**Background**

We run packing halls for food distributors, and there people still lift full plastic crates onto pallets. We need a floor-standing palletizing robot arm with a crate gripper. Our own fitters will keep it running, and we pay for every repair and lost shift. Other halls will fit their own tools to the same arm. We expect to need 400 machines a year. Cost matters at a middle level: a fair price, but not at the expense of downtime.

**Goals**

- Payload 240 kg, tool included, at a reach of 3,195 mm from the vertical turning axis to the tool's axis.
- Load kept level; pallets served all round, through a full circle.
- At 2.4 m from the turning axis, a crate's underside reaches every height from 150 to 2,000 mm.
- At least 90°/s on the main axes and 200°/s when turning the load.
- Returns to a taught place within 0.5 mm.
- A failed motor or cable set is changed on site without dismantling the arm.

**Constraints**

- Crates: 600 x 400 x 320 mm, up to 40 kg full, standing side by side. Each end wall has a hand hole 110 x 34 mm, its upper edge 84 mm below the rim. The top 120 mm is free of goods.
- Tool interface: ISO 9409-1-160-6-M10, with air and signals for the tool.
- Floor plot at most 1.4 m square; complete machine under 2,000 kg.
- The arm can be lifted by a fork truck with tines up to 150 x 60 mm.
- Supply: 400 V three-phase from a separate control cabinet, and air at 6 bar.
- Dusty, washed-down halls, 5 to 45 °C; drives, arms and electronics to IP65.
- If control fails at full speed, the machine itself must stop its main axes.

## Design

**What 240 kg at 3.2 m asks**

The worst case is the arm stretched level. The shoulder stands 350 mm in front of the turning axis, so the payload loads it with 240 x 9.81 x 2.845 = 6.7 kN m. I estimate 5.3 kN m more for the arm itself, about 12 kN m in all. At the elbow the payload gives 240 x 9.81 x 1.5 = 3.5 kN m, and about 5.0 kN m with forearm and wrist. The wrist's tilt axis always carries 240 x 9.81 x 0.28 = 0.66 kN m, because the tool stays level.

**Five axes and a pedestal**

Links of 1,350 and 1,220 mm, the shoulder's 350 mm and the wrist's 280 mm give 3,195 mm with the link arm at the end of its travel, 5° above level. Parallel rods could keep the tool level and save a motor, but they add exposed pivots to grease and replace. I give the wrist its own tilt drive, and the controller levels it. A roll joint does nothing for level crates, so there are five axes.

With a crate on the gripper, the wrist works between 832 and 2,682 mm above the floor. Bolted to the floor, the shoulder would be at 675 mm and the arm would reach only 2.24 m out at the top height. A 1,000 mm pedestal puts it at 1,675 mm, near the middle of that range.

**Carrying the arm's weight at the shoulder**

A drive for 12 kN m would need more than twice the rated torque of the others. Coil springs could help, but the stroke stores about 8.5 kJ, which is over 40 kg of wire at 200 J/kg. I use a hydraulic cylinder with two 0.98 l gas accumulators. Its 60 mm bore and 36 mm rod leave 1,810 mm². At about 225 bar and a 176 mm lever that is roughly 7 kN m at full reach, so the motor holds about 5 kN m.

A disc bursts at 400 bar. There the S355 barrel sees 172 MPa in its plain wall and about 240 MPa under its O-ring grooves.

**Drives**

Backlash at 3 m becomes an error at the crate, so all five joints use bought two-stage cycloidal reducers, whose bearings also carry the joint. Three like motors (26 N m, 80 N m peak) drive the main axes and two smaller ones (9 and 27 N m) the wrist. At 85 % efficiency, and within the reducers' limits:

| Axis | Ratio | Rated / peak, kN m | Steady need, kN m |
|---|---|---|---|
| A1 turn | 216 | 4.8 / 12.3 | none |
| A2 shoulder | 241 | 5.3 / 15.0 | about 5 |
| A3 elbow | 241 | 5.3 / 13.5 | about 5.0 |
| A5 tilt | 159 | 1.2 / 3.1 | 0.66 plus the wrist |
| A6 tool | 106 | 0.8 / 2.4 | none |

The full speeds need 3,800 to 4,600 rpm from the motors, which is a condition of their purchase. A1 and A6 have offset motors and hollow reducers, which leave the middle free for cables and air.

**Iron near the floor, aluminium at the end**

At 400 a year, sand castings suit the five large housings: they give closed, cored shapes without a die's cost. Bosses and lugs are drafted, and only seats, faces, slots and holes are machined. Base, column and link arm are ductile iron. The link arm's waist is 262 x 144 mm with 13 mm walls and carries under 15 MPa at rest, so stiffness and castable walls set its size.

Forearm and wrist are A356. In iron, the wrist casting alone would add about 45 kg at 1.45 m, or 0.6 kN m, and the elbow hasn't that much to spare. Aluminium creeps under screw heads, so a steel ring spreads the load of the screws at the forearm's tip.

Pinions are hobbed from 16MnCr5, hardened at the teeth and ground; the flanks need a gear grinder. The counterbalance's pins and rod, the stop finger and the sliding stop are 42CrMo4. Covers and brackets are laser-cut, and the pedestal is welded from S235 box section and plate.

**Stopping a runaway**

Solid stops would break castings, and rubber is too soft for this energy. Turned S235 cups fold along their axis and are replaced after a crash. A1's cup takes 120 kN x 68 mm = 8.2 kJ, for a runaway of 7.8 kJ. A2's takes 7.0 for 6.4 kJ, and A3's 3.5 for 3.2 kJ.

A fixed stop can't allow more than a full turn. At A1 a finger therefore pushes a sliding stop from one buffer to the other, which gives ±185°.

**Lifting crates that touch**

Nothing fits between neighbouring crates, so the gripper goes in from above. Two tongues slide outward into the hand holes and engage 22 mm. The crate hangs on steel, not on air pressure. The gripper's lowest point is 97 mm below the rim. With 40 kg and a factor of two, each jaw plate sees about 400 N x 49 mm, or roughly 50 MPa beside its screws.

**Cables, assembly and repair**

Five power cables, five resolver cables, a gripper cable, an earth wire and an air hose rise through a 100 mm tube in A1. They pass the next joints outside, in loops, and the motors' cables end in plugs. Covers, gaskets and cable entries are split, so a tested harness goes in or out whole. A rotary union with a slip ring feeds the tool.

The base comes first, then the column with its A1 reducer, the shoulder drive, link arm, forearm, wrist and counterbalance. Harness, covers, oil, gripper and pedestal follow. Once its axis is propped, and its oil let down where the motor lies level, each motor comes off with its pinion after two plugs and four screws; at A1 the cable hose is unclipped first. At the shoulder the cylinder's oil is let down too, or its 7 kN m would lift the empty arm, with only 5.3 kN m of its own, off the prop. Gauge cartridges re-zero the axes.

**Check against the brief**

- Payload and reach: 3,195 mm met. At 20 °C rated torque covers 240 kg on the tool's axis, but shoulder and elbow have well under 10 % in hand on estimated masses; to be tested.
- Level load, full circle: met, with 370° of turn, as long as the forearm points less than 80° upward.
- Crate heights at 2.4 m: met; at 150 mm the arm reaches 2.7 m.
- Speed: geared for 101 to 107°/s and 242°/s; to be tested with the motors.
- Return within 0.5 mm: to be tested; no encoder sits on the output side.
- Motor or cable change: met, though a new cable set has to be soldered to the slip ring on site. An A1 reducer still means lifting the arm off.
- Crates: the gripper fits inside the free 120 mm; 40 kg to be tested.
- Tool interface and supplies: met, with six M10 on a 160 mm circle, a 100 mm centring recess, one air passage and eight 24 V ways; the motors take 400 V and the jaws 6 bar.
- Floor plot: met, 1,220 mm square over the feet.
- Mass: met by estimate, 1,103 + 660 + 20 = 1,783 kg, which leaves 217 kg for the stronger stops.
- Fork truck: the slots are 172 x 86 mm, met; balance with the arm folded is to be tested.
- IP65: missed at the motor socket and the slip ring, the rest to be tested. The base is open below, so only drives, arms and resolver box are sealed. That leaves the 400 V terminals behind the motor socket open to wash water; they need a sealed housing inside the base before release. The slip ring's solder joints lie bare on top of the wrist and need a sealed plug instead.
- Temperature: a quick stroke at 55 °C is estimated at 321 bar, under the disc's 400; to be tested. At 5 °C the gas loses about 5 % of its pressure, and the shoulder motor has to hold 12 - 0.95 x 7.1 = 5.3 kN m, its whole rating. The charge must go up from 156 bar, and the 321 bar be worked out anew. Servomotors are usually rated at 40 °C, so their maker must state the torque at 45 °C.
- Runaway: missed with a motor still pushing, otherwise to be tested. The margins are 5 to 9 %, and the roots behind the buffers may yield locally, so they are inspected at each buffer change. S235 varies by more than those margins, and a motor still pushing adds up to 80 N m x 241 x 0.85 x 44 / 192 = 3.8 kJ at the elbow. All three cups must be sized anew for both before release, with all that takes their blow: roots, cams, finger, sliding stop and the reducers' bearings. That makes the castings heavier, and what is added at the elbow comes off the shoulder's small reserve. The model doesn't have these changes yet: it still shows the present stops and gas charge, no sealed housing behind the motor socket and no plug at the slip ring.
- Price: not costed; castings, reducers and motors have to be priced at 400 a year first.

design.py (build123d, millimetres) builds the pieces and their assembly, and ends with product, the parts list, where each made piece names the folder of its shop programs. Its other words: bodies: what moves as one, the first standing still; joins: how the copies of a body hold; joints: a tree, each at 0 in the pose drawn; stops: copies that meet at the end of a range; loops: pins that close a linkage; couples: gears, screws, belts and cables; followers: pushed along until they touch; order: each copy with the way it comes from, and how far; show: about six seconds of the product at work; stands: false if it is held, hung or bolted down; mounted: what a wall, door or bench holds; pushed: stays until it is moved on; slings: cloth or cord fast to two bodies; yearly: how many are made in a year; spec: the ratings, loads, sizes and flows of such a product; drives: what moves each axis; tools: tool points with their payload; harnesses: wires and cables with their ends, holds and runs, cut to length. Part 1 of 5:

FILE: design.py
"""Five-axis palletizing robot, 240 kg at 3195 mm, on its pedestal and with a crate gripper.

Column, link arm, forearm and wrist are drawn from the side: x forward or along the link, y up, z across to the robot's right.
Motors and reducers are drawn along z, from the motor toward the output.
"""

from dataclasses import dataclass
from math import acos, atan2, copysign, cos, degrees, dist, hypot, pi, radians, sin, sqrt, tan

from build123d import *


# ---------------------------------------------------------------- axes
SHOULDER = (350, 675)
LINK, FOREARM = 1350, 1220
WRIST_OUT, WRIST_DOWN = 280, 250
POSE = {"A1": 90, "A2": -61, "A3": 142, "A5": -81, "A6": 0}
TRAVEL = {"A1": (-185, 185), "A2": (-140, -5), "A3": (0, 155), "A5": (-150, 80), "A6": (-350, 350)}  # A5 only keeps the flange level
SPEED = {"A1": 105, "A2": 101, "A3": 107, "A5": 173, "A6": 242}

# ---------------------------------------------------------------- shop standards
DRAFT = 2
ROOT, LUG_ROOT, COVE, ROUND = 10, 8, 6, 5  # on castings: fillets at the roots of struts and of lugs, in other inside corners, and on outside edges
BULL_NOSE = 2.3  # the corner that the cutter leaves under a buffer's seat
PLAY, PRESS = 0.04, 0.03  # mean play and mean interference, on the diameter
SPIGOT_PLAY, MOTOR_PLAY = 0.1, 0.02  # off the pilots of reducers; off the pilots of motors and the shanks of their pinions
RING_FIT, END_FLOAT = 0.015, 0.3  # the one tight ring of a rolling bearing; the axial play of a gear between two
LEAD_IN, CENTRE_HOLE, CENTRE_CONE = 1, 4, 1.5  # depth of a centre in solid metal, and on a hole
PLATE_T, BEND_R = 4.76, 5  # all bent pieces
GASKET_T, GASKET_GAP = 2, 1.6  # free and squeezed
PILOT = 6  # depth of the recess that centres a reducer's output
PITCH = {3: 0.5, 4: 0.7, 5: 0.8, 6: 1, 8: 1.25, 10: 1.5, 12: 1.75, 16: 2, 20: 2.5, 24: 3}
CLEAR = {3: 3.4, 4: 4.5, 5: 5.5, 6: 6.6, 8: 9, 10: 11, 12: 13.5, 16: 17.5, 20: 22, 24: 25}
CAP_HEAD = {3: (5.5, 2.5), 4: (7, 3), 5: (8.5, 4), 6: (10, 5), 8: (13, 6), 10: (16, 8), 12: (18, 10), 16: (24, 14)}  # ISO 4762: head, key
STIFF_NUT = (8, 13, 9.2)  # with nylon insert: thread, across, height
CIRCLIPS = {30: (28.6, 1.6, 1.5, 3.5), 40: (37.5, 1.85, 1.75, 4.4), 80: (83.5, 2.65, 2.5, 7)}  # DIN 471 and 472: groove, its width, thickness, breadth
CIRCLIP_LUGS = {30: (5, 2, 4.2), 40: (6, 2.5, 5.6), 80: (8.5, 3, 10)}  # height, hole, gap


@dataclass(frozen=True)
class Reducer:
    """A two-stage cycloidal unit. z = 0 is the outer face of its crank gears."""

    flange: tuple  # diameter, from z, to z
    spigot: float
    length: float
    case_bolts: tuple  # circle, count, thread
    out_bolts: tuple
    bearing: tuple  # bore, outside, width
    pins: tuple  # circle, count, diameter
    throw: float
    disc_w: float
    crank: tuple  # journal, its bearing, eccentric, its needle cage
    spur: tuple  # module, teeth of the sun, teeth of a crank gear, width
    bore: float
    torque: int
    kg: float

    crank_r = property(lambda r: r.spur[0] * (r.spur[1] + r.spur[2]) / 2)
    hold_z = property(lambda r: r.spur[3] + 2)
    disc_z = property(lambda r: r.hold_z + r.bearing[2] + 3)
    out_z = property(lambda r: r.disc_z + 2 * r.disc_w + 2)
    out_d = property(lambda r: r.bearing[0] + 6)
    case_end = property(lambda r: r.length - 2 * PILOT)
    journal_w = property(lambda r: r.bearing[2] - 4)
    ratio = property(lambda r: 1 + r.pins[1] * r.spur[2] / r.spur[1])


@dataclass(frozen=True)
class Motor:
    """A housed servomotor with a hollow, keyed shaft. z = 0 is its flange face."""

    flange: tuple  # square, thickness
    pilot: float
    bolts: tuple  # circle, count, thread
    across: float
    length: float
    cap: float
    stator: tuple  # outside, bore, stack
    bearing: tuple
    shank: tuple  # bore for the pinion, depth
    key: tuple  # DIN 6885: width, length
    draw: tuple  # the screw that holds the pinion in: thread, length, grip, counterbore
    rating: str
    torque: tuple  # rated, peak
    kg: float

    front = property(lambda m: m.bearing[2] + 12)
    shield = property(lambda m: m.front + m.stator[2] + 40)
    brake = property(lambda m: m.shield + m.bearing[2] + 2)


# ---------------------------------------------------------------- drives
REDUCERS = {
    "A1": Reducer((476, 32, 115), 396, 157, (444, 18, 16), (280, 18, 16), (326, 382, 28), (364, 58, 10), 2.2, 22, (44, 68, 58, 76), (2, 72, 48, 18), 113, 4900, 122),
    "A2": Reducer((346, 45, 75), 288, 133, (316, 36, 12), (190, 18, 16), (232, 272, 22), (256, 60, 7), 1.5, 19, (34, 56, 46, 60), (1.5, 20, 80, 14), 44, 6000, 62),
    "A3": Reducer((310, 55, 83), 256, 132, (284, 24, 12), (166, 15, 16), (206, 242, 20), (226, 60, 6), 1.3, 22, (30, 50, 42, 54), (1.5, 18, 72, 14), 44, 5400, 50),
    "A5": Reducer((222, 30, 52), 186, 92, (204, 16, 8), (116, 12, 12), (148, 174, 14), (162, 46, 5), 1.15, 12, (20, 35, 28, 38), (1.25, 18, 62, 10), 30, 1225, 16),
    "A6": Reducer((246, 36, 79), 200, 91, (224, 12, 8), (128, 8, 10), (166, 190, 14), (180, 40, 5), 1.3, 12, (15, 26, 22, 30), (1.25, 66, 42, 10), 72, 980, 21),
}
# The standard servo flanges: 180 square, circle 200, pilot 114.3 h7; and 130 square, circle 145, pilot 110 h7
LARGE = Motor((180, 18), 114.3, (200, 4, 12), 172, 255, 55, (152, 92, 120), (40, 80, 18), (22, 40), (6, 28), (8, 80, 66, 14), "6.3 kW, 26 N m and 18 A at standstill, peak 80 N m, brake 60 N m", (26, 80), 27)
SMALL = Motor((130, 12), 110, (145, 4, 8), 124, 175, 40, (110, 64, 64), (30, 55, 13), (16, 30), (5, 20), (5, 50, 40, 10), "2.4 kW, 9 N m and 7 A at standstill, peak 27 N m, brake 20 N m", (9, 27), 10)
MOTORS = {"A1": LARGE, "A2": LARGE, "A3": LARGE, "A5": SMALL, "A6": SMALL}
SHAFT_END, MOTOR_PILOT = 8, 6
MOTOR_GAP = {"A1": 120, "A2": 35, "A3": 150, "A5": 28, "A6": 84}  # from the motor's flange to the crank gears
MOTOR_TURN = {"A1": 0, "A2": 180, "A3": 0, "A5": 70, "A6": -100}  # where its sockets stand
SOCKET_TURN = {"A1": -35, "A2": -90, "A3": 90, "A5": 90, "A6": 40}  # 0: the plugs point to the flange
CENTRE_GEARS = {"A1": (2.5, 22, 120, 20), "A6": (1.5, 30, 120, 12)}  # module, pinion, wheel, width
CENTRE_BEARINGS = {"A1": (130, 165, 18), "A6": (80, 100, 10)}  # 61826, 61816: one in the casting, one in the reducer
PINION_BEARINGS = {"A1": (40, 68, 15), "A3": (30, 55, 13), "A6": (30, 55, 13)}  # 6008, 6006: next to the teeth they take the one-sided tooth force, and steady the long A3 stem
PINION_COLLAR, HOB_RUN_OUT = 5, 20
MOTOR_SIDE = {"A1": 180, "A6": -80}
TUBES = {"A1": (110, 100, 255), "A6": (70, 60, 173)}  # cable guard: outside, bore, length
TUBE_COLLAR = (20, 5)  # more on the diameter, depth of its seat; the carrier's O-ring seals it
TUBE_DOWEL, TUBE_DOWEL_PROUD = (4, 8), 2.5  # keeps the collar from turning in its seat
TUBE_SEALS = {"A1": (110, 130, 12), "A6": (70, 85, 8)}  # DIN 3760
DUST_SEALS, DUST_SEAT = {"A1": (110, 125, 6), "A6": (70, 80, 4)}, {"A1": 7, "A6": 19}  # over the oil seals; their undersides below the casting's top
TUBE_TRACK, TRACK_STOCK = 52, 0.2  # the seals' track is hardened and plunge-ground: its length from the top, and what comes off a side
TUBE_LEAD_IN = {"A1": (3, 8), "A6": (2.2, 6)}  # DIN 3760: a side, length
BACKLASH = 0.12
CORD, CORD_GROOVE = 3, (2.4, 4.15)
LIP = 0.6  # how far a seal's lip or a cuff is stretched, a side
A1_NOTCH, A1_WAIST = (34, 38), 416
OIL_PLUG = (12, 1.5, 12)  # DIN 908: thread, pitch, length
DRAINS = {"A1": (A1_WAIST, 100, 131), "A6": (REDUCERS["A6"].flange[0], 120, 69)}  # diameter, angle and z on the upright reducers
SOCKETS = {"power": (23, 28, 64), "resolver": (17, 21, 52)}  # thread, plug diameter, plug length
SOCKET_UP, SOCKET_OUT = 20, 26

# ---------------------------------------------------------------- pedestal
PEDESTAL_H, PEDESTAL_W = 1000, 1100
BEAM = (160, 10, 20)  # box section: side, wall, corner
BRACE = (100, 6, 12)
BRACE_Z = 150
TOP_PLATE = (1020, 25.4, 560)  # side, thickness, hole
PAD, PAD_T, PAD_AT = 296, 30, 344
FOOT, FOOT_T, ANCHOR_AT = 280, 19.05, 110
LEG_AT = (PEDESTAL_W - BEAM[0]) / 2
LEG_L = PEDESTAL_H - PAD_T - TOP_PLATE[1] - FOOT_T
RAIL_L = PEDESTAL_W - 2 * BEAM[0]
POST_L = FOOT_T + LEG_L - BEAM[0] - BRACE_Z - BRACE[0] / 2

# ---------------------------------------------------------------- base: z up, its front toward -y
FOOTPRINT, BASE_CORNER, BASE_FOOT_FROM = 830, 505, 195
BASE_PARTING, BASE_FOOT, BASE_SPOT = 6, 30, (48, 28)
BASE_TOP, BASE_BOSS, BASE_CEILING, BASE_WALL = 213, 400, 178, 15
BASE_ROWS = [(18, 409, 392, 2.1), (80, 406, 338, 2.3), (150, 400, 270, 2.7), (178, 390, 242, 2.9), (193, 365, 225, 2.9), (201, 320, 216, 2.7), (207, 245, 208, 2.2), (213, 194, 194, 2)]  # z, half width, half depth, fullness
FORK_SLOT, FORK_AT, FORK_STRAP = (172, 86, 24), (297, 122), 75
NICHE = (228, 150, 76, 228)  # width at its floor and at the top, floor, back wall
NICHE_BACK = (130, 100, 45)  # the back wall's width at the floor and at the top, angle of the splayed sides
BASE_BOLT, BASE_PIN, LOCATING_PIN = (372, 275), 335, (20, 50, 22)  # pin: tip, length, shank
PIN_RELIEF = 2  # a pin's shoulder lies under the pad's face, however thin the pad is faced
TUNNEL, TUNNEL_Z, TUNNEL_BLOCK = (286, 140, 16), 122, 350
PANEL, PANEL_T = (334, 186), 3.04
FOAM_T, FOAM_GAP, FOAM_SLEEVE = 6, 4, 10  # the panel's gasket lies on cast iron: free, squeezed, and the sleeves that stop the screws
PANEL_SCREWS = [(x, y) for x in (-156, 0, 156) for y in (-82, 82)]
BOX, BOX_AT, BOX_WALL, BOX_FLOOR = (150, 140, 72), (-62, 0), 12, 12  # a hood on the closed panel
BOX_SCREWS = [(x, y) for x in (-68, 68) for y in (-63, 63)]
BOX_FOAM_T, BOX_FOAM_GAP, BOX_SLEEVE = 3, 2, 8  # the hood's gasket lies on thin sheet: free, squeezed, and the sleeves that stop the screws
BOX_COUNTERBORE, CLINCH_NUT = (8, 40), (5.4, 7.9, 2)  # nut: shank, body, height
BOX_SOCKETS = {axis: (15 * k - 16, -14 if k % 2 else -42) for k, axis in enumerate(MOTORS)}  # through the panel, under the hood
BOARD, BOARD_CORNER, BOARD_SPACER = (120, 110, 1.6), 5, 6
BOARD_SCREWS = [(x, y) for x in (-54, 54) for y in (-49, 49)]
BOARD_PLUGS = {**{axis: (38 - 19 * k, 44) for k, axis in enumerate(MOTORS)}, "X31": (43, -38)}
X30_AT, X30_CUTOUT, X30_SCREWS = (80, 32), (82, 36), [(x, y) for x in (-51.5, 51.5) for y in (-16, 16)]
X31_AT = (6, 20)  # y and z on the hood's outer wall
X32_AT, AIR_AT, EARTH_AT = (60, -22), (100, -22), (122, -50)
EARTH_NUT, EARTH_LUG = (6, 10, 5.2), 1.2  # the lug lies between two nuts
BASE_CLAMP_AT, BASE_CLAMP_TURN = (225, 40), 55  # under a fork slot, so that the harness reaches the panel in a service loop

# ---------------------------------------------------------------- stops
# A buffer is a steel cup that folds along its axis through two thirds of its wall's length, and is changed after a crash
# It takes a runaway at rated speed with 240 kg at full reach, the rotor and gravity included:
#   A1  120 kN x 68 mm = 8.2 kJ for 7.8;   A2  150 kN x 47 mm = 7.0 kJ for 6.4;   A3  80 kN x 44 mm = 3.5 kJ for 3.2
BUFFERS, BUFFER_FLOOR = {"A1": (40, 108, 4), "A2": (44, 76, 4.5), "A3": (40, 72, 3)}, 6  # outside, length, wall
OVERRUN = 2  # degrees from the end of a range to its buffer
FINGER_T, FINGER_REACH, FINGER_W, FINGER_CORNER = 32, 328, 50, 8
FINGER_POCKET, FINGER_ARC = (26, 12), 72
# Three dogs in the notches of the reducer's case and the arc on its waist take the blow; the screws only hold the finger up
FINGER_PLATE, FINGER_DOG, FINGER_PLAY = 50.8, (213, 235), 0.1  # dog: from and to radius
# The finger slides the trailing stop from one buffer to the other, so that A1 passes 180 degrees both ways
STOP_BLOCK, STOP_SEAT = (492, 284, 170, 260), 218  # width, from y, from z, to z; the floor that the tongue runs over
STOP_SLOT, STOP_PLAY = (366, 392, 204), 0.3  # from y, to y, floor
STOP_BAR, STOP_TONGUE, STOP_TRAVEL = 160, (44, 285), 86  # tongue: width, y of its tip
STOP_STRIP, STRIP_SCREWS = (450, 372, 414), [(x, 403) for x in (-210, -70, 70, 210)]  # length, from y, to y
A1_BUFFER_AT = (335, 240)  # y, z
A1_ABUTMENT = STOP_TRAVEL + STOP_TONGUE[0] / 2 + BUFFERS["A1"][1]
# At A2 and A3 a cam on the link arm meets a buffer square on.
STOP_R, CAM_FLANKS = {"A2": 235, "A3": 192}, {"A2": (-90, -48), "A3": (144, 164)}
CAM_GAP, BUFFER_UP, ABUTMENT_H = 8, {"A2": 29, "A3": 27}, 56  # over the reducer's seat
ABUTMENT_FROM, ABUTMENT_TO = {"A2": 204, "A3": 172}, {"A2": 271, "A3": 221}
ABUTMENT_BACK = {"A2": (56, 17, 170), "A3": (100, 64, 220)}  # length outside, how far it falls in, length at the root; long in aluminium
CAM_RIB, CAM_WEB = 16, 190  # a rib in the link arm behind each cam; z of the web that ties the A2 cam to its hub

# ---------------------------------------------------------------- zeroing, one axis at a time
# At its value a cartridge's pin, pushed by the gauge, finds a notch in the next link; A5 is zeroed with the arm stretched up
ZERO = {"A1": 90, "A2": -52, "A3": 140, "A5": 70, "A6": 0}
FEELER = {"A1": 38, "A2": 80, "A3": 80, "A5": 80, "A6": 38}  # from the cartridge's seat to the notch's land
FEELER_D, FEELER_LIFT, NOTCH = 4, 3, 1.5
CARTRIDGE, CARTRIDGE_CAP = (8, 1, 8), (26, 30)  # thread, pitch, length; across, height
GAUGE_LUGS = {"A2": (246, -34, 28), "A3": (188, 295, 16), "A5": (137, 260, 14)}  # radius, angle, nose
LAND_D, A1_GAUGE_R, A1_GAUGE_PAD = 24, 268, (84, 30, 358, 241)  # pad: width, height, y, z
GAUGE_HOLDER_W, A6_HOLDER_L = 34, 92
FLANGE_RIM = 23  # the A6 cartridge over the tool's face, which stands 10 proud of its cap and holder
GAUGE_SCREWS, GAUGE_PINS, SPRING_PIN = [(0, -20), (0, 20)], [(0, -32), (0, 32)], (4, 16)

# ---------------------------------------------------------------- column
COLUMN_WALL = 18
DOME = [(238, 372), (229, 402), (203, 431), (140, 450)]  # radius, height
DECK_Y, DECK_LOW, DECK_STEP = 450, 420, 112
DECK_DISH, DECK_DISH_AT = 56, (-152, 452)  # clears the lower accumulator when the A2 buffer is crushed
GEAR_ROOM = (320, 400, 378)  # diameter over the centre gear, its ceiling, ceiling over the crank gears
POD = [(574, 675), (544, 788), (462, 870), (345, 900), (215, 870), (100, 803), (-20, 712), (-125, 560), (-178, 425), (-70, 362), (110, 352), (244, 368), (348, 412), (445, 476), (537, 562)]
POD_FULLNESS = [0.72, 0.72, 0.72, 0.78, 0.88, 0.96, 0.98, 0.98, 0.98, 0.98, 0.98, 0.86, 0.78, 0.72, 0.72]
POD_CROWN, POD_NEAR, POD_FAR, POD_BLEND = (110, 580), 208, 45, 20
MOUTH = [(174, 0), (123, 123), (0, 176), (-128, 132), (-200, 10), (-204, -105), (-135, -165), (0, -175), (123, -123)]  # about A2
POD_RING, SHOULDER_BOSS = 424, 380
POD_HOLES = [(12, 585), (43, 585)]
FOOT_PAD, HORN_PAD = (-217, -128, 386, 5), (36, 6)  # from x, to x, top, proud; width, proud
WELL_X, WELL_Z, WELL_CORNER = 72, -135, 16
UPPER_STRUT = [(-445, 584, 676, -132, -68), (-360, 594, 680, -144, -86), (-260, 613, 682, -163, -106), (-120, 624, 703, -168, -108), (84, 625, 752, -158, -104)]
LOWER_STRUT = [(-450, 564, 650, -132, -68), (-370, 476, 580, -146, -88), (-295, 430, 514, -160, -94), (-225, 394, 478, -160, -80), (-110, 366, 436, -150, -60)]
FAR_STRUT = [(-450, 574, 660, 56, 100), (-370, 486, 590, 56, 108), (-295, 418, 500, 54, 120), (-225, 384, 462, 54, 120), (-170, 378, 430, 56, 110)]
STRUT_POCKET = (-135, 436, -108)  # cores out the lower strut's root
HORN, HORN_D, HORN_NEAR, HORN_RECESS = (-440, 620), 132, -150, (84, 162)
MOTOR_PAD = 190
BRACKET_AT, BRACKET_TURN, BRACKET_FLANGE = (-425, 500, -130), 200, (-26, 30, 110)
BRACKET = [(0, -26), (0, 30), (-5, 30), (-5, 148), (-26, 148), (-92, 124), (-12, 0), (-5, -26)]
BRACKET_SCREWS = [(-18, y) for y in (45, 85, 125)]
BRACKET_EAR = [(-4, 20), (-4, 140), (-30, 140), (-115, 100), (-60, 10)]
HOSE, HOLDER_UP, HOLDER_AT = (84, 72), WELL_X, (2, 100)
HOSE_START = 650
HOSE_WAY = [(-24, 777, -42), (-92, 806, -136), (-172, 772, -198), (-262, 702, -222), (-373, 615, -224), (-456, 545, -196), (-497, 488, -126)]
POD_GLAND = (585, -62)  # y, z

# ---------------------------------------------------------------- link arm: x, y0, y1, z0, z1
LINK_MID, LINK_WALL, LINK_FULLNESS = 280, 13, (4, 3.2)
LINK_ROWS = [(0, -214, 184, 210, 348), (100, -214, 180, 209, 348), (220, -203, 168, 208, 348), (400, -179, 150, 204, 348), (650, -152, 130, 202, 348), (880, -138, 124, 204, 348), (1100, -137, 130, 206, 348), (1260, -148, 147, 208, 348), (1350, -152, 152, 208, 348)]
LINK_HUB, LINK_POCKET, LINK_PLATE, LINK_OUTER = 264, 224, 35, 354
CORE_PLUG_AT, CORE_PLUG = (900, -6), 50
# Covers, their gaskets and their cable entries are in halves, which close round the harness where it lies
COVER_T, COVER_RIM, COVER_HOLE = 4.76, 19, 50
SEAM_T, SEAM_GAP = 4, 2.8  # the foam strip between the halves, free and squeezed
DOVETAIL, GASKET_TURN = (6, 9, 7), 60  # joins the halves of a gasket: neck, head, length; its angle from the cover's seam
ENTRY_FLANGE, ENTRY_SCREWS = (76, 10), [(x, y) for y in (29, -29) for x in (-29, 29)]

# ---------------------------------------------------------------- forearm
FOREARM_MID, FOREARM_WALL, FOREARM_FULLNESS = 68, 13, (3.5, 4.5)
FOREARM_ROWS = [(0, -162, 190, -86, 106), (70, -154, 190, -86, 106), (220, -120, 182, -84, 112), (480, -104, 152, -52, 126), (790, -95, 120, -6, 144), (1070, -100, 104, 34, 156), (1220, -106, 104, 38, 158)]
ELBOW_BOSS, ELBOW_PAD, SHAFT_TUBE = 316, 236, (88, 62)
ELBOW_WEB = 90  # the web under the reducer spreads into the walls, on an arc about a point so far behind A3
ELBOW_POCKET = ((144, 167), (60, 80, 100, 120), 64)  # cores the web out under the upper abutment: radii, angles, floor
ABUTMENT_PAD = (140, -12, 80)  # thickens the wall under the other one: across, angle, underside
TIP_HUB, FOREARM_POCKET, TIP_PLATE, TIP_OUTER = 182, 142, 24, 165
CLAMP_RING = (92, 140)  # spreads the A5 screws' preload on the aluminium
HATCH_AT, HATCH_Z = (390, 40), 130
SIDE_CLAMP_AT, TOP_CLAMP_AT = (170, 70), (185, 190, 35)

# ---------------------------------------------------------------- wrist
WRIST_HUB, POT, POT_MOTOR = 240, 270, 144
POT_ROOM, POT_ROOF, POT_BOSS = 192, 24, 124
WRIST_ARM = [(-78, -80), (-36, -138), (150, -172), (270, -172), (270, -62), (236, -60), (166, 2), (70, 88)]
WRIST_STEP = 231  # the pot's top is machined from here outward
GUARD_R, GUARD_ARC, GUARD_W = 146, (62, 56), 20
WRIST_CLAMP_AT = (222, 78)  # x, z
TOOL_FLANGE, TOOL_PILOT, TOOL_BOLTS, TOOL_DOWEL = (200, 20), (100, 8), (160, 6, 10), (10, 24)  # ISO 9409-1-160-6-M10
TOOL_COUNTERBORE = (18, 11)
DRIVE_SLOT = (10, 3)  # across the A6 guard tube, for the lugs of the union's rotor
UNION, UNION_EARS = (76, 46, 44), [(55, 0), (-22, -50)]  # outside, height, bore

# ---------------------------------------------------------------- counterbalance: x from the pivot along the rod
CRANK_R, CRANK_ANGLE, BALANCER_Z = 190, 80, 175
EYE_BEARING, EYE_SPACER = (40, 80, 28), (52, 12)  # 22208, sealed: it follows the tilt of the overhung pins
EYE_W, EYE_SHOULDER = 44, 73
EYE_LAND, PIN_D = (48, 0.5), 39.98  # the land bears on the inner ring only; the pin is g6
CRANK_LUG, CRANK_LUG_TOP = 104, 291
PIN_HEAD, RETAINER_T, RETAINER_FLATS = (50, 12), 20, (46, 15)
BARREL, BARREL_FROM, BARREL_TO, BARREL_SEAT = (76, 60), 74, 390, 10
SEAL_LEAD_IN = (20, 4)  # ISO 7425-1: angle, length
BLOCK_W, REAR_EYE_D, REAR_FLANGE = 90, 110, 27
HEAD_BLOCK = (258, 55)  # height, thickness
TIE_AT, TIE_L, TIE_NUT = 33, 390, (12, 18, 10.8)
ROD_D, ROD_THREAD, ROD_L = 36, (24, 2, 27), 407
ROD_FLATS = (30, 14, 36)  # for a spanner: across, from and to behind the rod eye; they stay clear of the bush
CHROME = 0.015  # a side, on the ground rod
ROD_GROUND = ROD_D - PLAY - 2 * CHROME
ROD_RELIEF, PISTON_L = (21, 4.15), 30
PISTON_HEXAGON, HEXAGON_RECESS = (36, 15), (43, 14)  # across, height; its room in the rear eye
BELLOWS = (72, 42, 21)  # outside, inside, folds; its room is 79 to 320 long, and 359 on a crushed buffer
CUFF_T, BELLOWS_VENT = 2, (5, 28)  # it breathes through its first disc, underneath: diameter, from the axis
BAND, BAND_EAR, BAND_AT = (7, 0.6), (6, 3), 1.5  # ear clamps on the cuffs: width, thickness; the closed ear's width, height; from head and eye
ROD_EYE = (104, 88, 48)  # outside, shank's reach, shank's width
ROD_SEAL, SEAL_GROOVE, SEAL_LANDS, LAND_BORE = (36, 46, 7), 8, (3, 5), 36.2  # a closed groove to ISO 5597; the lands before and behind it
GROOVE_Z = BARREL_SEAT + SEAL_LANDS[0]
BUSH_Z = GROOVE_Z + SEAL_GROOVE + SEAL_LANDS[1]
BACK_UP_T, BARREL_LAND = 1.4, 2.5  # the ring behind each of the barrel's O-rings; from their groove to the barrel's end
ACCUMULATOR, ACCUMULATOR_AT, PORT = (130, 178, 7), 107, (18, 1.5, 14)  # accumulator: outside, length, wall
BALANCER_BAR = 400  # the rating of cylinder and accumulators, at which the disc bursts
COUPLING, NIPPLE = (10, 1, 8), (6, 1, 5.5)  # thread, pitch, length
GALLERY_Z, FEED_AT, VENT_AT = 33, 27, 28
GUIDE_BUSH = (40, 41)
BUSH_BORE = ROD_D + 2 * PRESS  # the press closes it by 0.03, which leaves 0.07 round the chromed rod

# ---------------------------------------------------------------- gripper and crate
NECK, NECK_L, ADAPTER_T = (127, 5), 148, 15
DOWEL_SLOT = (12, TOOL_DOWEL[0] + 0.03)  # length, width; radial, so that the spigot centres the welded gripper and the dowel only clocks it
FRAME, FRAME_LIP = (224, 540), 36  # between the bends; its ends leave the crate 5 mm to slide, where the tongues engage 22
CRATE_OFFSET = 110
GUIDE, GUIDE_AT, GUIDE_PITCH = (128, 15, 15), 184, 60  # profile rail 15
CARRIAGE, CARRIAGE_AT, CARRIAGE_HOLES = (60, 34, 28), 216, 26
JAW_AT, JAW_L, JAW_W, JAW_STROKE = 170, 128, 88, 50
JAW_SHOULDERS = (105, 170)  # from the bend, across: they centre the crate by its end walls, beside the hand holes
JAW_WINDOW = (52, 24)  # lies over the switch until the jaw is right out
CYLINDER, CYLINDER_AT = (87, 36), (6, 85)  # 20 x 50, sizes of ISO 21287, with cross holes to mount it
CYLINDER_PORTS, CYLINDER_SCREWS = (10, 77), [(26, -13.5), (61, 13.5)]
VALVES, VALVES_AT = (70, 80, 36), 180
TIE_MOUNTS = [(165, 58, 150), (344, 12, -90)]  # x, y, the way that the lead runs
SENSOR_AT, CRATE_SENSOR_AT = (208, 58), (90, 40)
CRATE, CRATE_MOUTH, CRATE_FLOOR, CRATE_WALL = (600, 400, 320), (568, 368), (530, 336), 3
CRATE_HANDLE = (110, 34, 84)  # width, height, below the rim

# ---------------------------------------------------------------- harness: bundle diameters at the holds
BUNDLE = {"base": 35, "hose": 35, "link": 27, "wrist": 21, "pair": 19, "gripper": 12}
GLAND_THREAD = {"link": 63, "wrist": 50, "pair": 40, "gripper": 20}  # a motor plug passes each hole beside the other cables


# ================================================================ frames and hole patterns
UP, DOWN, FLIP = Rot(-90, 0, 0), Rot(90, 0, 0), Rot(180, 0, 0)  # z turned to +y, -y and -z
AHEAD, BACK = Rot(0, 90, 0), Rot(0, -90, 0)  # z turned to +x and -x
SIDE = Location(Plane((0, 0, 0), x_dir=(-1, 0, 0), z_dir=(0, 1, 0)))
ON_FLOOR = (Align.CENTER, Align.CENTER, Align.MIN)


def polar(r, angle, about=(0, 0)):
    return about[0] + r * cos(radians(angle)), about[1] + r * sin(radians(angle))


def lift(z):
    return Pos(0, 0, z)


def spots(frame, points):
    return [frame * Pos(*p) for p in points]


def circle_points(circle, count, start=None):
    """Evenly spaced; half a pitch off the x axis unless a start is given."""
    return [polar(circle / 2, (180 / count if start is None else start) + 360 * k / count) for k in range(count)]


def bolt_circle(frame, bolts, z, facing=Pos()):
    return [p * facing for p in spots(frame * lift(z), circle_points(*bolts[:2]))]


@dataclass
class Holes:
    """Like holes. Each place lies on the mouth, with z out of the metal. A tapped hole's depth is that of its thread."""

    places: list
    d: float
    depth: float
    kind: str = "drilled"  # drilled, blind, reamed, tapped, tapped through
    fine: float = 0
    beyond: float = 0  # how far the core hole runs on past the thread

    pitch = property(lambda h: h.fine or PITCH[h.d])
    core = property(lambda h: round(h.d - h.pitch + 0.01, 1))
    core_depth = property(lambda h: h.depth + (h.beyond or 3 * h.pitch))


R1, R2, R3, R5, R6 = REDUCERS.values()
SEATS = {  # each reducer in the casting that holds its case
    "A1": Pos(0, BASE_TOP + R1.length) * DOWN,
    "A2": Pos(*SHOULDER, 10),
    "A3": lift(58),
    "A5": lift(-57),
    "A6": Pos(WRIST_OUT, TOOL_FLANGE[1] + R6.length - WRIST_DOWN) * DOWN,
}


def level(axis, z):
    """A reducer's z as its casting's coordinate along that axis."""
    at = (SEATS[axis] * lift(z)).position
    return round(at.Y if axis in CENTRE_GEARS else at.Z, 3)


def motor_offset(axis):
    if axis not in CENTRE_GEARS:
        return 0, 0
    module, pinion, wheel, _ = CENTRE_GEARS[axis]
    return polar(module * (pinion + wheel) / 2, MOTOR_SIDE[axis])


def pinion_teeth(axis):
    """Module, teeth, and where they begin and end, from the motor's flange."""
    if axis in CENTRE_GEARS:
        module, teeth, _, width = CENTRE_GEARS[axis]
        return module, teeth, MOTOR_GAP[axis] - width - 5, MOTOR_GAP[axis] - 3
    module, teeth, _, width = REDUCERS[axis].spur
    return module, teeth, MOTOR_GAP[axis] - 1, MOTOR_GAP[axis] + width + 1


MOTOR_SEATS = {a: SEATS[a] * Pos(*motor_offset(a), -MOTOR_GAP[a]) * Rot(0, 0, MOTOR_SIDE.get(a, 0) + MOTOR_TURN[a]) for a in SEATS}
CASE_FACE = {a: level(a, r.flange[1]) for a, r in REDUCERS.items()}
OUT_FACE = {a: level(a, r.length) for a, r in REDUCERS.items()}
MOTOR_FACE = {a: level(a, -gap) for a, gap in MOTOR_GAP.items()}
PINION_BORE = {"A2": 52, "A5": 40, **{a: size[1] for a, size in PINION_BEARINGS.items()}}
GEAR_CEILING = {a: -gear[3] - 10 for a, gear in CENTRE_GEARS.items()}  # in the reducer's z
PINION_SHOULDER = {a: pinion_teeth(a)[2] - PINION_COLLAR - HOB_RUN_OUT * (a not in CENTRE_GEARS) for a in PINION_BEARINGS}  # under its bearing, from the motor's flange
# Where the crank gears orbit close to the wall, the spigot's seat is bored on past them.
SEAT_DEPTH = {a: r.flange[1] - (r.hold_z - 2 if a in ("A1", "A2") else -3) for a, r in REDUCERS.items()}
CRANK_PIN = polar(CRANK_R, CRANK_ANGLE)
ROD_END = polar(CRANK_R, CRANK_ANGLE - POSE["A2"], SHOULDER)
HORN_FACE, CRANK_FACE = (BALANCER_Z + way * (EYE_BEARING[2] / 2 + EYE_SPACER[1]) for way in (-1, 1))
PIN_SEAT = CRANK_LUG_TOP - CRANK_FACE
HORN_SEAT = PIN_SEAT - EYE_SPACER[1] + 2
PIN_L = PIN_SEAT + EYE_SPACER[1] + EYE_BEARING[2]
BRACKET_SEAT = Pos(*BRACKET_AT) * Rot(0, 0, BRACKET_TURN)
HOLDER_SEATS = [Pos(WELL_X, HOSE_START + 20) * BACK * Rot(0, 0, 90), BRACKET_SEAT * Pos(BEND_R + PLATE_T, *HOLDER_AT) * AHEAD]
HOLDER_SCREWS = [(0, -18), (0, 18)]
POD_GLAND_SEAT = Pos(WELL_X, *POD_GLAND) * BACK
PANEL_SEAT = Pos(0, FOOTPRINT / 2, TUNNEL_Z) * SIDE
FOREARM_CLAMPS = [Pos(*TOP_CLAMP_AT) * Rot(-90 - DRAFT, 0, 0) * Rot(0, 0, 90), Pos(*SIDE_CLAMP_AT, MOTOR_FACE["A3"]) * FLIP * Rot(0, 0, 90)]
WRIST_CLAMP = Pos(WRIST_CLAMP_AT[0], MOTOR_FACE["A6"], WRIST_CLAMP_AT[1]) * UP * Rot(0, 0, -90)
WRIST_TOP = Pos(WRIST_OUT, MOTOR_FACE["A6"]) * UP
TUBE_MOUTHS = {"A1": Pos(0, DECK_Y) * UP, "A6": WRIST_TOP}
BASE_CLAMP = Pos(*BASE_CLAMP_AT, FORK_AT[1] - FORK_SLOT[1] / 2 - BASE_WALL) * Rot(0, 0, BASE_CLAMP_TURN) * FLIP
LINK_COVERS = [Pos(x, 0, LINK_OUTER) for x in (0, LINK)]
FOREARM_COVERS = [Pos(*HATCH_AT, HATCH_Z), Pos(FOREARM, 0, TIP_OUTER)]

# Each level axis in the casting that holds its case, and in the one on its carrier; how the second turns in the first for one degree of the axis.
PIVOTS = {"A2": (Pos(*SHOULDER), Pos(), -1), "A3": (Pos(), Pos(LINK, 0), 1), "A5": (Pos(), Pos(FOREARM, 0), 1)}
LAND_Z = {**{a: CASE_FACE[a] + CAM_GAP for a in STOP_R}, "A5": MOTOR_FACE["A5"] + 3 + FEELER["A5"]}
GAUGE_SEATS = {
    "A1": Pos(0, STOP_SEAT + FEELER["A1"], A1_GAUGE_R) * UP,
    **{a: PIVOTS[a][0] * Pos(*polar(r, angle), LAND_Z[a] - FEELER[a]) * FLIP for a, (r, angle, _) in GAUGE_LUGS.items()},
    "A6": Pos(WRIST_OUT, FLANGE_RIM - WRIST_DOWN, TOOL_FLANGE[0] / 2 + FEELER["A6"]),
}
LANDS = {  # x runs along the notch
    "A1": Rot(0, 0, ZERO["A1"]) * Pos(A1_GAUGE_R, 0, STOP_SEAT),
    **{a: PIVOTS[a][1] * Rot(0, 0, angle - PIVOTS[a][2] * ZERO[a]) * Pos(r, 0, LAND_Z[a]) * FLIP for a, (r, angle, _) in GAUGE_LUGS.items()},
    "A6": Rot(0, 0, -90 - ZERO["A6"]) * Pos(TOOL_FLANGE[0] / 2, 0, FLANGE_RIM) * AHEAD,
}
NOTCH_ENDS = {a: (-48, 32) if a in STOP_R else (-16, 16) for a in LANDS} | {"A1": (-16, STOP_SLOT[0] + 4 - A1_GAUGE_R), "A6": (-8, FLANGE_RIM + 4)}
GAUGE_HOLDERS = {
    "A1": Pos(0, STOP_SEAT + FEELER["A1"] + BEND_R, A1_GAUGE_PAD[3]) * Rot(0, 0, -90),
    "A6": GAUGE_SEATS["A6"] * lift(-PLATE_T),
}
A1_HOLDER_L = A1_GAUGE_PAD[2] - GAUGE_HOLDERS["A1"].position.Y
GAUGE_ROWS = {"A1": Pos(-A1_HOLDER_L, 0), "A6": Pos(0, A6_HOLDER_L)}  # of screws and pins, in the holder


def stop_planes(axis):
    """Where the cam's flanks meet the buffers: x outward, and the side of y on which the buffer stands."""
    about, _, sense = PIVOTS[axis]
    ends = sorted(sense * limit for limit in TRAVEL[axis])
    return [(about * Rot(0, 0, end + flank + side * OVERRUN), side) for end, flank, side in zip(ends, CAM_FLANKS[axis], (-1, 1))]


def buffer_seats(axis):
    return [plane * Pos(STOP_R[axis], side * BUFFERS[axis][1], CASE_FACE[axis] + BUFFER_UP[axis]) * (DOWN if side > 0 else UP) for plane, side in stop_planes(axis)]


ON_BASE = lift(PEDESTAL_H)
ON_COLUMN = ON_BASE * SIDE
ON_LINK = ON_COLUMN * Pos(*SHOULDER) * Rot(0, 0, -POSE["A2"])
ON_FOREARM = ON_LINK * Pos(LINK, 0) * Rot(0, 0, -POSE["A3"])
ON_WRIST = ON_FOREARM * Pos(FOREARM, 0) * Rot(0, 0, -POSE["A5"])
ON_FLANGE = ON_WRIST * Pos(WRIST_OUT, -WRIST_DOWN) * UP
ON_FRAME = ON_FLANGE * Pos(CRATE_OFFSET, 0, -ADAPTER_T - NECK_L) * FLIP * Rot(0, 0, -90)
ON_BALANCER = ON_COLUMN * Pos(*HORN, BALANCER_Z) * Rot(0, 0, degrees(atan2(ROD_END[1] - HORN[1], ROD_END[0] - HORN[0])))
ON_ROD = ON_BALANCER * Pos(dist(HORN, ROD_END), 0)
ON_HEAD = ON_BALANCER * Pos(BARREL_TO - BARREL_SEAT, 0) * AHEAD
ON_PANEL = ON_BASE * PANEL_SEAT * lift(FOAM_GAP)
JAW_SETS = [Rot(0, 0, turn) * lift(PLATE_T) for turn in (90, 270)]


def clamp_screw(bundle):
    """Where a cable clamp's screw stands beside the bundle, which runs along x."""
    return Pos(0, BUNDLE[bundle] / 2 + 10)


def cover_screws(pocket):
    return circle_points(pocket + COVER_RIM, 6)


def motor_holes(axis):
    bolts = MOTORS[axis].bolts
    return Holes(bolt_circle(MOTOR_SEATS[axis], bolts, 0, FLIP), bolts[2], 1.25 * bolts[2] + 5, "tapped", beyond=4)


def case_holes(axis, depth):
    r = REDUCERS[axis]
    return Holes(bolt_circle(SEATS[axis], r.case_bolts, r.flange[1]), r.case_bolts[2], depth, "tapped")


def out_holes(axis, frame, plate):
    """Through the plate that lies on a reducer's output; the frame is on that face, with z away from the reducer."""
    bolts = REDUCERS[axis].out_bolts
    return Holes(bolt_circle(frame, bolts, plate), CLEAR[bolts[2]], plate)


def tube_dowel_at(axis):
    return Pos(TUBES[axis][1] / 2 + 8, 0)


def tube_dowel_hole(axis, carrier, wall):
    """Through the floor of the collar's seat, in the piece whose face lies on the carrier at this z."""
    return Holes([lift(carrier - TUBE_COLLAR[1]) * tube_dowel_at(axis)], TUBE_DOWEL[0] - PRESS, wall - TUBE_COLLAR[1], "reamed")


def collar_hole(axis):
    return Holes([tube_dowel_at(axis) * FLIP], TUBE_DOWEL[0] + 0.2, TUBE_DOWEL_PROUD + 0.5)


def oil_holes(places, wall):
    return Holes(places, OIL_PLUG[0], OIL_PLUG[2] + 3, "tapped", OIL_PLUG[1], wall - OIL_PLUG[2])


def drain_hole(axis):
    d, angle, z = DRAINS[axis]
    return Holes([Rot(0, 0, angle) * Pos(d / 2 - 0.5, 0, z) * AHEAD], OIL_PLUG[0], OIL_PLUG[2] + 3, fine=OIL_PLUG[1])


def buffer_holes(places):
    return Holes(places, 8, 17, "tapped")


def cartridge_hole(axis):
    """The feeler pin passes on through the lug."""
    d, pitch, length = CARTRIDGE
    return Holes([GAUGE_SEATS[axis]], d, length + 2, "tapped", pitch, 52)


def gauge_holder_holes(axis):
    """In the casting; the pins keep the holder where it was when the axis was measured."""
    row = GAUGE_HOLDERS[axis] * GAUGE_ROWS[axis]
    return {"gauge screws": Holes(spots(row, GAUGE_SCREWS), 6, 12, "tapped"), "gauge pins": Holes(spots(row, GAUGE_PINS), SPRING_PIN[0], 13, "blind")}


GAUGE_HOLDER_HOLES = {
    a: [Holes([holder.inverse() * GAUGE_SEATS[a]], CARTRIDGE[0], PLATE_T, "tapped through", CARTRIDGE[1]), Holes(spots(GAUGE_ROWS[a] * lift(PLATE_T), GAUGE_PINS), SPRING_PIN[0], PLATE_T)]
    for a, holder in GAUGE_HOLDERS.items()
}
QUARTERS = [Rot(0, 0, 90 * k) for k in range(4)]
BASE_HOLES = {
    "feet": Holes([q * Pos(*p, BASE_SPOT[1]) for q in QUARTERS for p in (BASE_BOLT, BASE_BOLT[::-1])], CLEAR[24], BASE_SPOT[1]),
    "pins": Holes([q * Pos(BASE_PIN, BASE_PIN, BASE_FOOT) for q in QUARTERS[::2]], LOCATING_PIN[0] + 0.03, BASE_FOOT, "reamed"),
    "A1": out_holes("A1", lift(BASE_TOP) * FLIP, BASE_TOP - BASE_CEILING),
    "tube": tube_dowel_hole("A1", BASE_TOP, BASE_TOP - BASE_CEILING),
    "panel": Holes(spots(PANEL_SEAT, PANEL_SCREWS), 6, 14, "tapped"),
    "strip": Holes(spots(lift(STOP_BLOCK[3]), STRIP_SCREWS), 6, 14, "tapped"),
    "buffers": buffer_holes([Pos(-A1_ABUTMENT, *A1_BUFFER_AT) * AHEAD, Pos(A1_ABUTMENT, *A1_BUFFER_AT) * BACK]),
    "clamp": Holes([BASE_CLAMP * clamp_screw("base")], 6, BASE_WALL, "tapped through"),
}
COLUMN_HOLES = {
    "A1": case_holes("A1", 31),
    "A2": Holes(bolt_circle(SEATS["A2"], R2.case_bolts, -MOTOR_GAP["A2"], FLIP), CLEAR[12], CASE_FACE["A2"] - MOTOR_FACE["A2"]),
    "A1 motor": motor_holes("A1"),
    "A2 motor": motor_holes("A2"),
    "A1 oil": oil_holes([Pos(x, DECK_LOW, 135) * UP for x in (-45, 45)], DECK_LOW - GEAR_ROOM[1]),
    "A2 oil": oil_holes([MOTOR_SEATS["A2"] * Pos(0, y) * FLIP for y in (-120, 120)], 30),
    "buffers": buffer_holes(buffer_seats("A2")),
    "pivot": Holes([Pos(*HORN, HORN_FACE - HORN_SEAT)], 12, 20, "tapped"),
    "bracket": Holes([p * FLIP for p in spots(BRACKET_SEAT * lift(PLATE_T), BRACKET_SCREWS)], 10, 18, "tapped"),
    "holder": Holes(spots(HOLDER_SEATS[0], HOLDER_SCREWS), 8, COLUMN_WALL, "tapped through"),
    "gland": Holes([POD_GLAND_SEAT], GLAND_THREAD["pair"], COLUMN_WALL, "tapped through", 1.5),
    "accessory": Holes([p * FLIP for p in spots(lift(-POD_NEAR), POD_HOLES)], 8, 14, "tapped", beyond=10),
    "cartridge": cartridge_hole("A2"),
    **gauge_holder_holes("A1"),
}
LINK_HOLES = {
    "A2": out_holes("A2", lift(OUT_FACE["A2"]), LINK_PLATE),
    "A3": out_holes("A3", Pos(LINK, 0, OUT_FACE["A3"]), LINK_PLATE),
    "covers": Holes([p for c in LINK_COVERS for p in spots(c, cover_screws(LINK_POCKET))], 6, 11.5, "tapped", beyond=2.5),
    "A3 oil": oil_holes([Pos(LINK, 0, OUT_FACE["A3"] + LINK_PLATE)], LINK_PLATE),
    "earth": Holes([Pos(-48, 0, OUT_FACE["A2"] + LINK_PLATE)], 6, 14, "tapped"),
}
FOREARM_HOLES = {
    "A3": case_holes("A3", 26),
    "A5": out_holes("A5", Pos(FOREARM, 0, OUT_FACE["A5"]), TIP_PLATE),
    "A3 motor": motor_holes("A3"),
    "A3 oil": oil_holes([Pos(0, 104, MOTOR_FACE["A3"]) * FLIP], 24),
    "covers": Holes([p for c in FOREARM_COVERS for p in spots(c, cover_screws(FOREARM_POCKET))], 6, 11.5, "tapped", beyond=2.5),
    "buffers": buffer_holes(buffer_seats("A3")),
    "clamps": Holes([c * clamp_screw("pair") for c in FOREARM_CLAMPS], 6, 12, "tapped"),
    "cartridge": cartridge_hole("A3"),
}
WRIST_HOLES = {
    "A5": case_holes("A5", 21),
    "A6": case_holes("A6", 20),
    "A5 motor": motor_holes("A5"),
    "A6 motor": motor_holes("A6"),
    "A5 oil": oil_holes([MOTOR_SEATS["A5"] * Pos(0, y) * FLIP for y in (-78, 78)], 24),
    "A6 oil": oil_holes(spots(WRIST_TOP, [polar(78, a) for a in (-25, -70)]), POT_ROOF),
    "union": Holes(spots(WRIST_TOP, UNION_EARS), 5, 12, "tapped"),
    "clamps": Holes([WRIST_CLAMP * clamp_screw("wrist")], 6, 12, "tapped", beyond=2.5),
    "cartridge": cartridge_hole("A5"),
    **gauge_holder_holes("A6"),
}
TOOL_HOLES = {
    "A6": out_holes("A6", lift(TOOL_FLANGE[1]) * FLIP, TOOL_FLANGE[1] - TOOL_COUNTERBORE[1]),
    "tool": Holes(bolt_circle(Pos(), TOOL_BOLTS, 0, FLIP), TOOL_BOLTS[2], TOOL_FLANGE[1], "tapped through"),
    "dowel": Holes([Pos(TOOL_BOLTS[0] / 2, 0) * FLIP], TOOL_DOWEL[0] - PRESS, TOOL_FLANGE[1], "reamed"),
}
FLANGE_TUBE_HOLE = tube_dowel_hole("A6", TOOL_FLANGE[1], TOOL_FLANGE[1] - TOOL_PILOT[1])
ADAPTER_HOLES = Holes(bolt_circle(Pos(), TOOL_BOLTS, -ADAPTER_T, FLIP), CLEAR[10], ADAPTER_T)
DOWEL_SLOT_AT = TOOL_HOLES["dowel"].places[0] * lift(ADAPTER_T)
PAD_HOLES = {
    "bolts": Holes(spots(Pos(-PAD_AT, -PAD_AT, PAD_T), (BASE_BOLT, BASE_BOLT[::-1])), 24, PAD_T, "tapped through"),
    "pin": Holes([Pos(BASE_PIN - PAD_AT, BASE_PIN - PAD_AT, PAD_T)], LOCATING_PIN[2] - PRESS, PAD_T, "reamed"),
}
TIES = [(x, y) for x in (-TIE_AT, TIE_AT) for y in (-TIE_AT, TIE_AT)]
REAR_EYE_HOLES = Holes(spots(Pos(BARREL_FROM + BARREL_SEAT, 0) * AHEAD, TIES), 12, REAR_FLANGE, "tapped through")
VENT_HOLES = Holes([Pos(BARREL_FROM, 0, VENT_AT) * AHEAD], 5, REAR_FLANGE - BARREL_SEAT, "tapped through")
HEAD_HOLES = {
    "ties": Holes(spots(FLIP, TIES), CLEAR[12], HEAD_BLOCK[1]),
    "ports": Holes(spots(FLIP, [(0, -ACCUMULATOR_AT), (0, ACCUMULATOR_AT)]), PORT[0], PORT[2] + 3, "tapped", PORT[1], 16),
    "feeds": Holes(spots(FLIP, [(0, -FEED_AT), (0, FEED_AT)]), 5, GALLERY_Z, "blind"),
    "ends": Holes([Pos(0, HEAD_BLOCK[0] / 2, GALLERY_Z) * UP, Pos(0, -HEAD_BLOCK[0] / 2, GALLERY_Z) * DOWN], OIL_PLUG[0], OIL_PLUG[2] + 3, "tapped", OIL_PLUG[1], 88),
    "couplings": Holes(spots(lift(HEAD_BLOCK[1]), [(0, -ACCUMULATOR_AT), (0, ACCUMULATOR_AT)]), COUPLING[0], COUPLING[2] + 2, "tapped", COUPLING[1], 10),
}
NECK_HOLES = Holes([Pos(NECK[0] / 2, 0, 40) * AHEAD], GLAND_THREAD["gripper"], NECK[1] + 3, "tapped through", 1.5)
FINGER_HOLES = Holes([Rot(0, 0, k * 360 / R1.case_bolts[1]) * Pos(R1.case_bolts[0] / 2, 0, FINGER_T) for k in (-1.5, -0.5, 0.5, 1.5)], 17, FINGER_T)
COVER_HOLES = Holes(spots(lift(COVER_T), ENTRY_SCREWS[:2]), 5, COVER_T, "tapped through")
BRACKET_HOLES = Holes(spots(BRACKET_SEAT.inverse() * HOLDER_SEATS[1], HOLDER_SCREWS), CLEAR[8], PLATE_T)
JAW_HOLES = Holes([Pos(BEND_R, CYLINDER_AT[1], CARRIAGE[2] + PLATE_T - CYLINDER[1] / 2) * BACK], CLEAR[6], PLATE_T)

BOX_HOLES = {
    "panel": Holes(spots(FLIP, BOX_SCREWS), CLEAR[4], BOX[2] - BOX_COUNTERBORE[1]),
    "heads": Holes(spots(lift(BOX[2]), BOX_SCREWS), *BOX_COUNTERBORE),
    "board": Holes(spots(lift(BOX[2] - BOX_FLOOR) * FLIP, BOARD_SCREWS), 3, 8, "tapped"),
    "X31": Holes([Pos(-BOX[0] / 2, *X31_AT) * BACK], 16, BOX_WALL, "tapped through", 1.5),
}
ROD_EYE_HOLES = Holes([Pos(-ROD_EYE[1], 0) * BACK], ROD_THREAD[0], ROD_THREAD[2] + 3, "tapped", ROD_THREAD[1], 4)
PISTON_HOLE = Holes([Pos()], ROD_THREAD[0], ROD_THREAD[2] + 3, "tapped", ROD_THREAD[1], 4)
GREASE_HOLES = {  # each meets the groove round its bearing, on the side that carries no load
    eye: Holes([place], NIPPLE[0], NIPPLE[2] + 2, "tapped", beyond=12)
    for eye, place in (("Balancer rear eye", Pos(12, REAR_EYE_D / 2) * UP), ("Rod eye", Rot(0, 0, 135) * Pos(ROD_EYE[0] / 2, 0) * AHEAD))
}
FRAME_HOLES = {
    "guides": Holes([s * Pos(GUIDE_AT + way * GUIDE_PITCH / 2, 0) for s in JAW_SETS for way in (-1, 1)], 4, PLATE_T, "tapped through"),
    "cylinders": Holes([p for s in JAW_SETS for p in spots(s * Pos(*CYLINDER_AT), CYLINDER_SCREWS)], 4, PLATE_T, "tapped through"),
    "valves": Holes(spots(lift(PLATE_T), [(-20, VALVES_AT), (20, VALVES_AT)]), 4, PLATE_T, "tapped through"),
    "sensors": Holes([s * Pos(*SENSOR_AT) for s in JAW_SETS] + [Pos(*CRATE_SENSOR_AT, PLATE_T)], 12, PLATE_T, "tapped through", 1),
}


# ================================================================ features
def outline(points, plane=Plane.XY, corner=0):
    with BuildSketch(plane) as sketch:
        with BuildLine():
            Polyline(*points, close=True)
        make_face()
        if corner:
            fillet(sketch.vertices(), corner)
    return sketch.sketch


def half_section(points, corner=0, mouths=()):
    """Points (radius, z), to be revolved about z. Corners at the mouths' z stay sharp."""
    with BuildSketch(Plane.XZ) as sketch:
        add(outline(points))
        if corner:
            fillet(sketch.vertices().filter_by(lambda v: v.X > 0 and round(v.Y, 3) not in mouths), corner)
    return sketch.sketch


def ring_section(bore, outside, z0, z1, edge=0):
    a, b = bore / 2, outside / 2
    rim = [(b - edge, z0), (b, z0 + edge), (b, z1 - edge), (b - edge, z1)] if edge else [(b, z0), (b, z1)]
    return half_section([(a, z0), *rim, (a, z1)])


def turned(points, corner=0, mouths=()):
    return Solid.revolve(half_section(points, corner, mouths).face(), 360, Axis.Z)


def rod(d, z0, z1, at=(0, 0)):
    return Solid.make_cylinder(d / 2, abs(z1 - z0), Plane((*at, min(z0, z1))))


def boss(d, root, top, at=(0, 0), stock=0):
    """A cast boss, d across at its top and drafted toward its root."""
    h, slope = abs(top - root), tan(radians(DRAFT))
    return Solid.make_cone(d / 2 + h * slope, d / 2 - stock * slope, h + stock, Plane((*at, root), z_dir=(0, 0, top - root)))


def block(x0, x1, y0, y1, z0, z1):
    return Solid.make_box(x1 - x0, y1 - y0, z1 - z0, Plane((x0, y0, z0)))


def cast_block(x0, x1, y0, y1, root, top):
    """A cast pad with these sizes at its top."""
    grown = ((abs(top - root) * tan(radians(DRAFT)), root), (0, top))
    return Solid.make_loft([Wire.make_polygon([(x0 - g, y0 - g, z), (x1 + g, y0 - g, z), (x1 + g, y1 + g, z), (x0 - g, y1 + g, z)]) for g, z in grown], True)


def cast_lug(rims, edge=ROUND):
    """A lug through these outlines, one above the other, with its edges rounded."""
    lug = Solid.make_loft(rims, True)
    return lug.fillet(edge, lug.edges().filter_by(lambda e: abs((e @ 0).Z - (e @ 1).Z) < 0.01))


def cast_prism(points, root, top, corner, edge=ROUND):
    """A cast lug with this outline at its top."""
    rim = outline(points, Plane.XY.offset(top), corner).wire()
    return cast_lug([lift(root - top) * rim.offset_2d(abs(top - root) * tan(radians(DRAFT))), rim], edge)


def oblong(x0, x1, y0, y1):
    return [(x0, y0), (x1, y0), (x1, y1), (x0, y1)]


def prism(points, plane, length, corner=0):
    return Solid.extrude(outline(points, plane, corner).face(), plane.z_dir * length)


def notch(axis):
    """The V that a zeroing cartridge feels."""
    start, stop = NOTCH_ENDS[axis]
    return LANDS[axis] * Solid.extrude(outline([(0, -NOTCH), (NOTCH + 1, 1), (-NOTCH - 1, 1)], Plane.YZ.offset(start)).face(), (stop - start, 0, 0))


def seat(d, depth):
    """A bored seat with its lead-in, from z = 0 down."""
    return turned([(0, 0), (d / 2 + LEAD_IN, 0), (d / 2, -LEAD_IN), (d / 2, -depth), (0, -depth)])


def cut(*tools):
    add(list(tools), mode=Mode.SUBTRACT)


def join(shape, radius, mode=Mode.ADD):
    """Adds a strut, boss or lug, and fillets its root all round."""
    add(shape, mode=mode)
    fillet(edges(Select.NEW), radius)


def scoop(shape, radius):
    """Cuts a shape out, and rounds the edge that it leaves."""
    join(shape, radius, Mode.SUBTRACT)


def drill(*patterns):
    tools = []
    for h in patterns:
        r = h.d / 2
        if h.kind == "tapped":
            end = [(h.core / 2, -h.depth), (h.core / 2, -h.core_depth), (0, -h.core_depth - 0.3 * h.core)]
        else:
            end = [(0, -h.depth - 0.3 * h.d * (h.kind == "blind"))]
        tool = turned([(0, 0), (r, 0), (r, -h.depth), *end])
        tools += [place * tool for place in h.places]
    cut(*tools)


def closed_curve(points, z):
    """The poles of a smooth closed curve through the points, one cubic arc from each to the next."""
    count = len(points)
    p = [complex(*q) for q in points]
    ways = [0] * count
    for _ in range(30):
        ways = [(p[(k + 1) % count] - p[k - 1] - ways[k - 1] - ways[(k + 1) % count]) / 4 for k in range(count)]
    return [[(q.real, q.imag, z) for q in (p[k - 1], p[k - 1] + ways[k - 1], p[k] - ways[k], p[k])] for k in range(count)]


def blend(*bands):
    """A solid through bands of closed curves. Each band runs from its first curve to its last, drawn toward those between."""
    walls = [Face.make_bezier_surface(list(patch)) for band in bands for patch in zip(*band)]
    ends = [Face(Wire([Edge.make_bezier(*arc) for arc in curve])) for curve in (bands[0][0], bands[-1][-1])]
    return Solid(Shell(walls + ends))


def quarters(x, y0, y1, z0, z1, above, below, mid, draft):
    """The four arcs of a section across x: y0 to y1 wide at mid, z0 to z1 high. Fullness 2 is an ellipse, 5 nearly square."""
    y, half, arcs = (y0 + y1) / 2, (y1 - y0) / 2, []
    for side, z, n in ((1, z0, below), (1, z1, above), (-1, z1, above), (-1, z0, below)):
        k, inner = (8 * 2 ** (-1 / n) - 4) / 3, half - abs(z - mid) * tan(radians(draft))
        a, b, c, d = (Vector(x, y + side * out, mid + up * (z - mid)) for out, up in ((half, 0), (inner, k), (k * inner, 1), (0, 1)))
        t, way = 0.05, 1 if len(arcs) % 2 else -1
        if draft:  # drafted flanks meet at the parting in a short round
            poles = [a, a + (0, 0, t * (b - a).Z), b + (c - b) * t, c + (d - c) * t, d]
            arcs.append(Edge.make_bspline(poles[::way], [0, 0, 0, 0, t * way % 1, 1, 1, 1, 1], 3))
        else:
            arcs.append(Edge.make_bezier(*(a, b, c, d)[::way]))
    return arcs


def even(rows, level_ends):
    """Rows at even steps, on curves that pass through the given ones and never overshoot them."""
    steps = [hypot(b[0] - a[0], max(abs(v - u) for u, v in zip(a[1:5], b[1:5]))) for a, b in zip(rows, rows[1:])]
    rates = [[(v - u) / h for u, v in zip(a, b)] for a, b, h in zip(rows, rows[1:], steps)]
    first, last = ([rate[0], *(r * (not level_ends) for r in rate[1:])] for rate in (rates[0], rates[-1]))
    slopes = [first, *([2 * p * q / (p + q) if p * q > 0 else 0 for p, q in zip(a, b)] for a, b in zip(rates, rates[1:])), last]
    out, count = [], len(rows) + 3
    for i in range(count):
        s, k = i * sum(steps) / (count - 1), 0
        while k < len(steps) - 1 and s > steps[k]:
            s, k = s - steps[k], k + 1
        t, h = s / steps[k], steps[k]
        out.append([(1 + 2 * t) * (1 - t) ** 2 * a + t * (1 - t) ** 2 * h * p + t * t * (3 - 2 * t) * b + t * t * (t - 1) * h * q for a, b, p, q in zip(rows[k], rows[k + 1], slopes[k], slopes[k + 1])])
    if level_ends:
        out[1:-1] = [[out[0][0] + 1, *out[0][1:]], *out[1:-1], [out[-1][0] - 1, *out[-1][1:]]]
    return out


def limb(rows, fullness=(4, 4), mid=None, wall=0, hubs=False, draft=0):
    """A smooth solid along x through rows (x, y0, y1, z0, z1), widest at mid; with a wall, the room inside it. Hubs round off both ends about z."""
    rows = [(*r[:5], *(r[5:] or fullness), (r[3] + r[4]) / 2 if mid is None else mid) for r in rows]
    around = lambda k: (rows[max(k - 1, 0)], rows[min(k + 1, len(rows) - 1)])
    slope = lambda k, i: (around(k)[1][i] - around(k)[0][i]) / (around(k)[1][0] - around(k)[0][0])
    rows = even([(r[0], *(r[i] + wall * hypot(1, slope(k, i)) * (1 if i % 2 else -1) for i in range(1, 5)), *r[5:]) for k, r in enumerate(rows)], hubs)
    shaft = Solid.make_loft([Wire(quarters(*r, draft)) for r in rows])
    if not hubs:
        return shaft
    ends = [Face.revolve(arc, 180, Axis((r[0], (r[1] + r[2]) / 2, 0), (0, 0, way))) for r, way in ((rows[0], 1), (rows[-1], -1)) for arc in quarters(*r, draft)[:2]]
    return Solid(Shell([*shaft.faces().filter_by(GeomType.PLANE, reverse=True), *ends]))
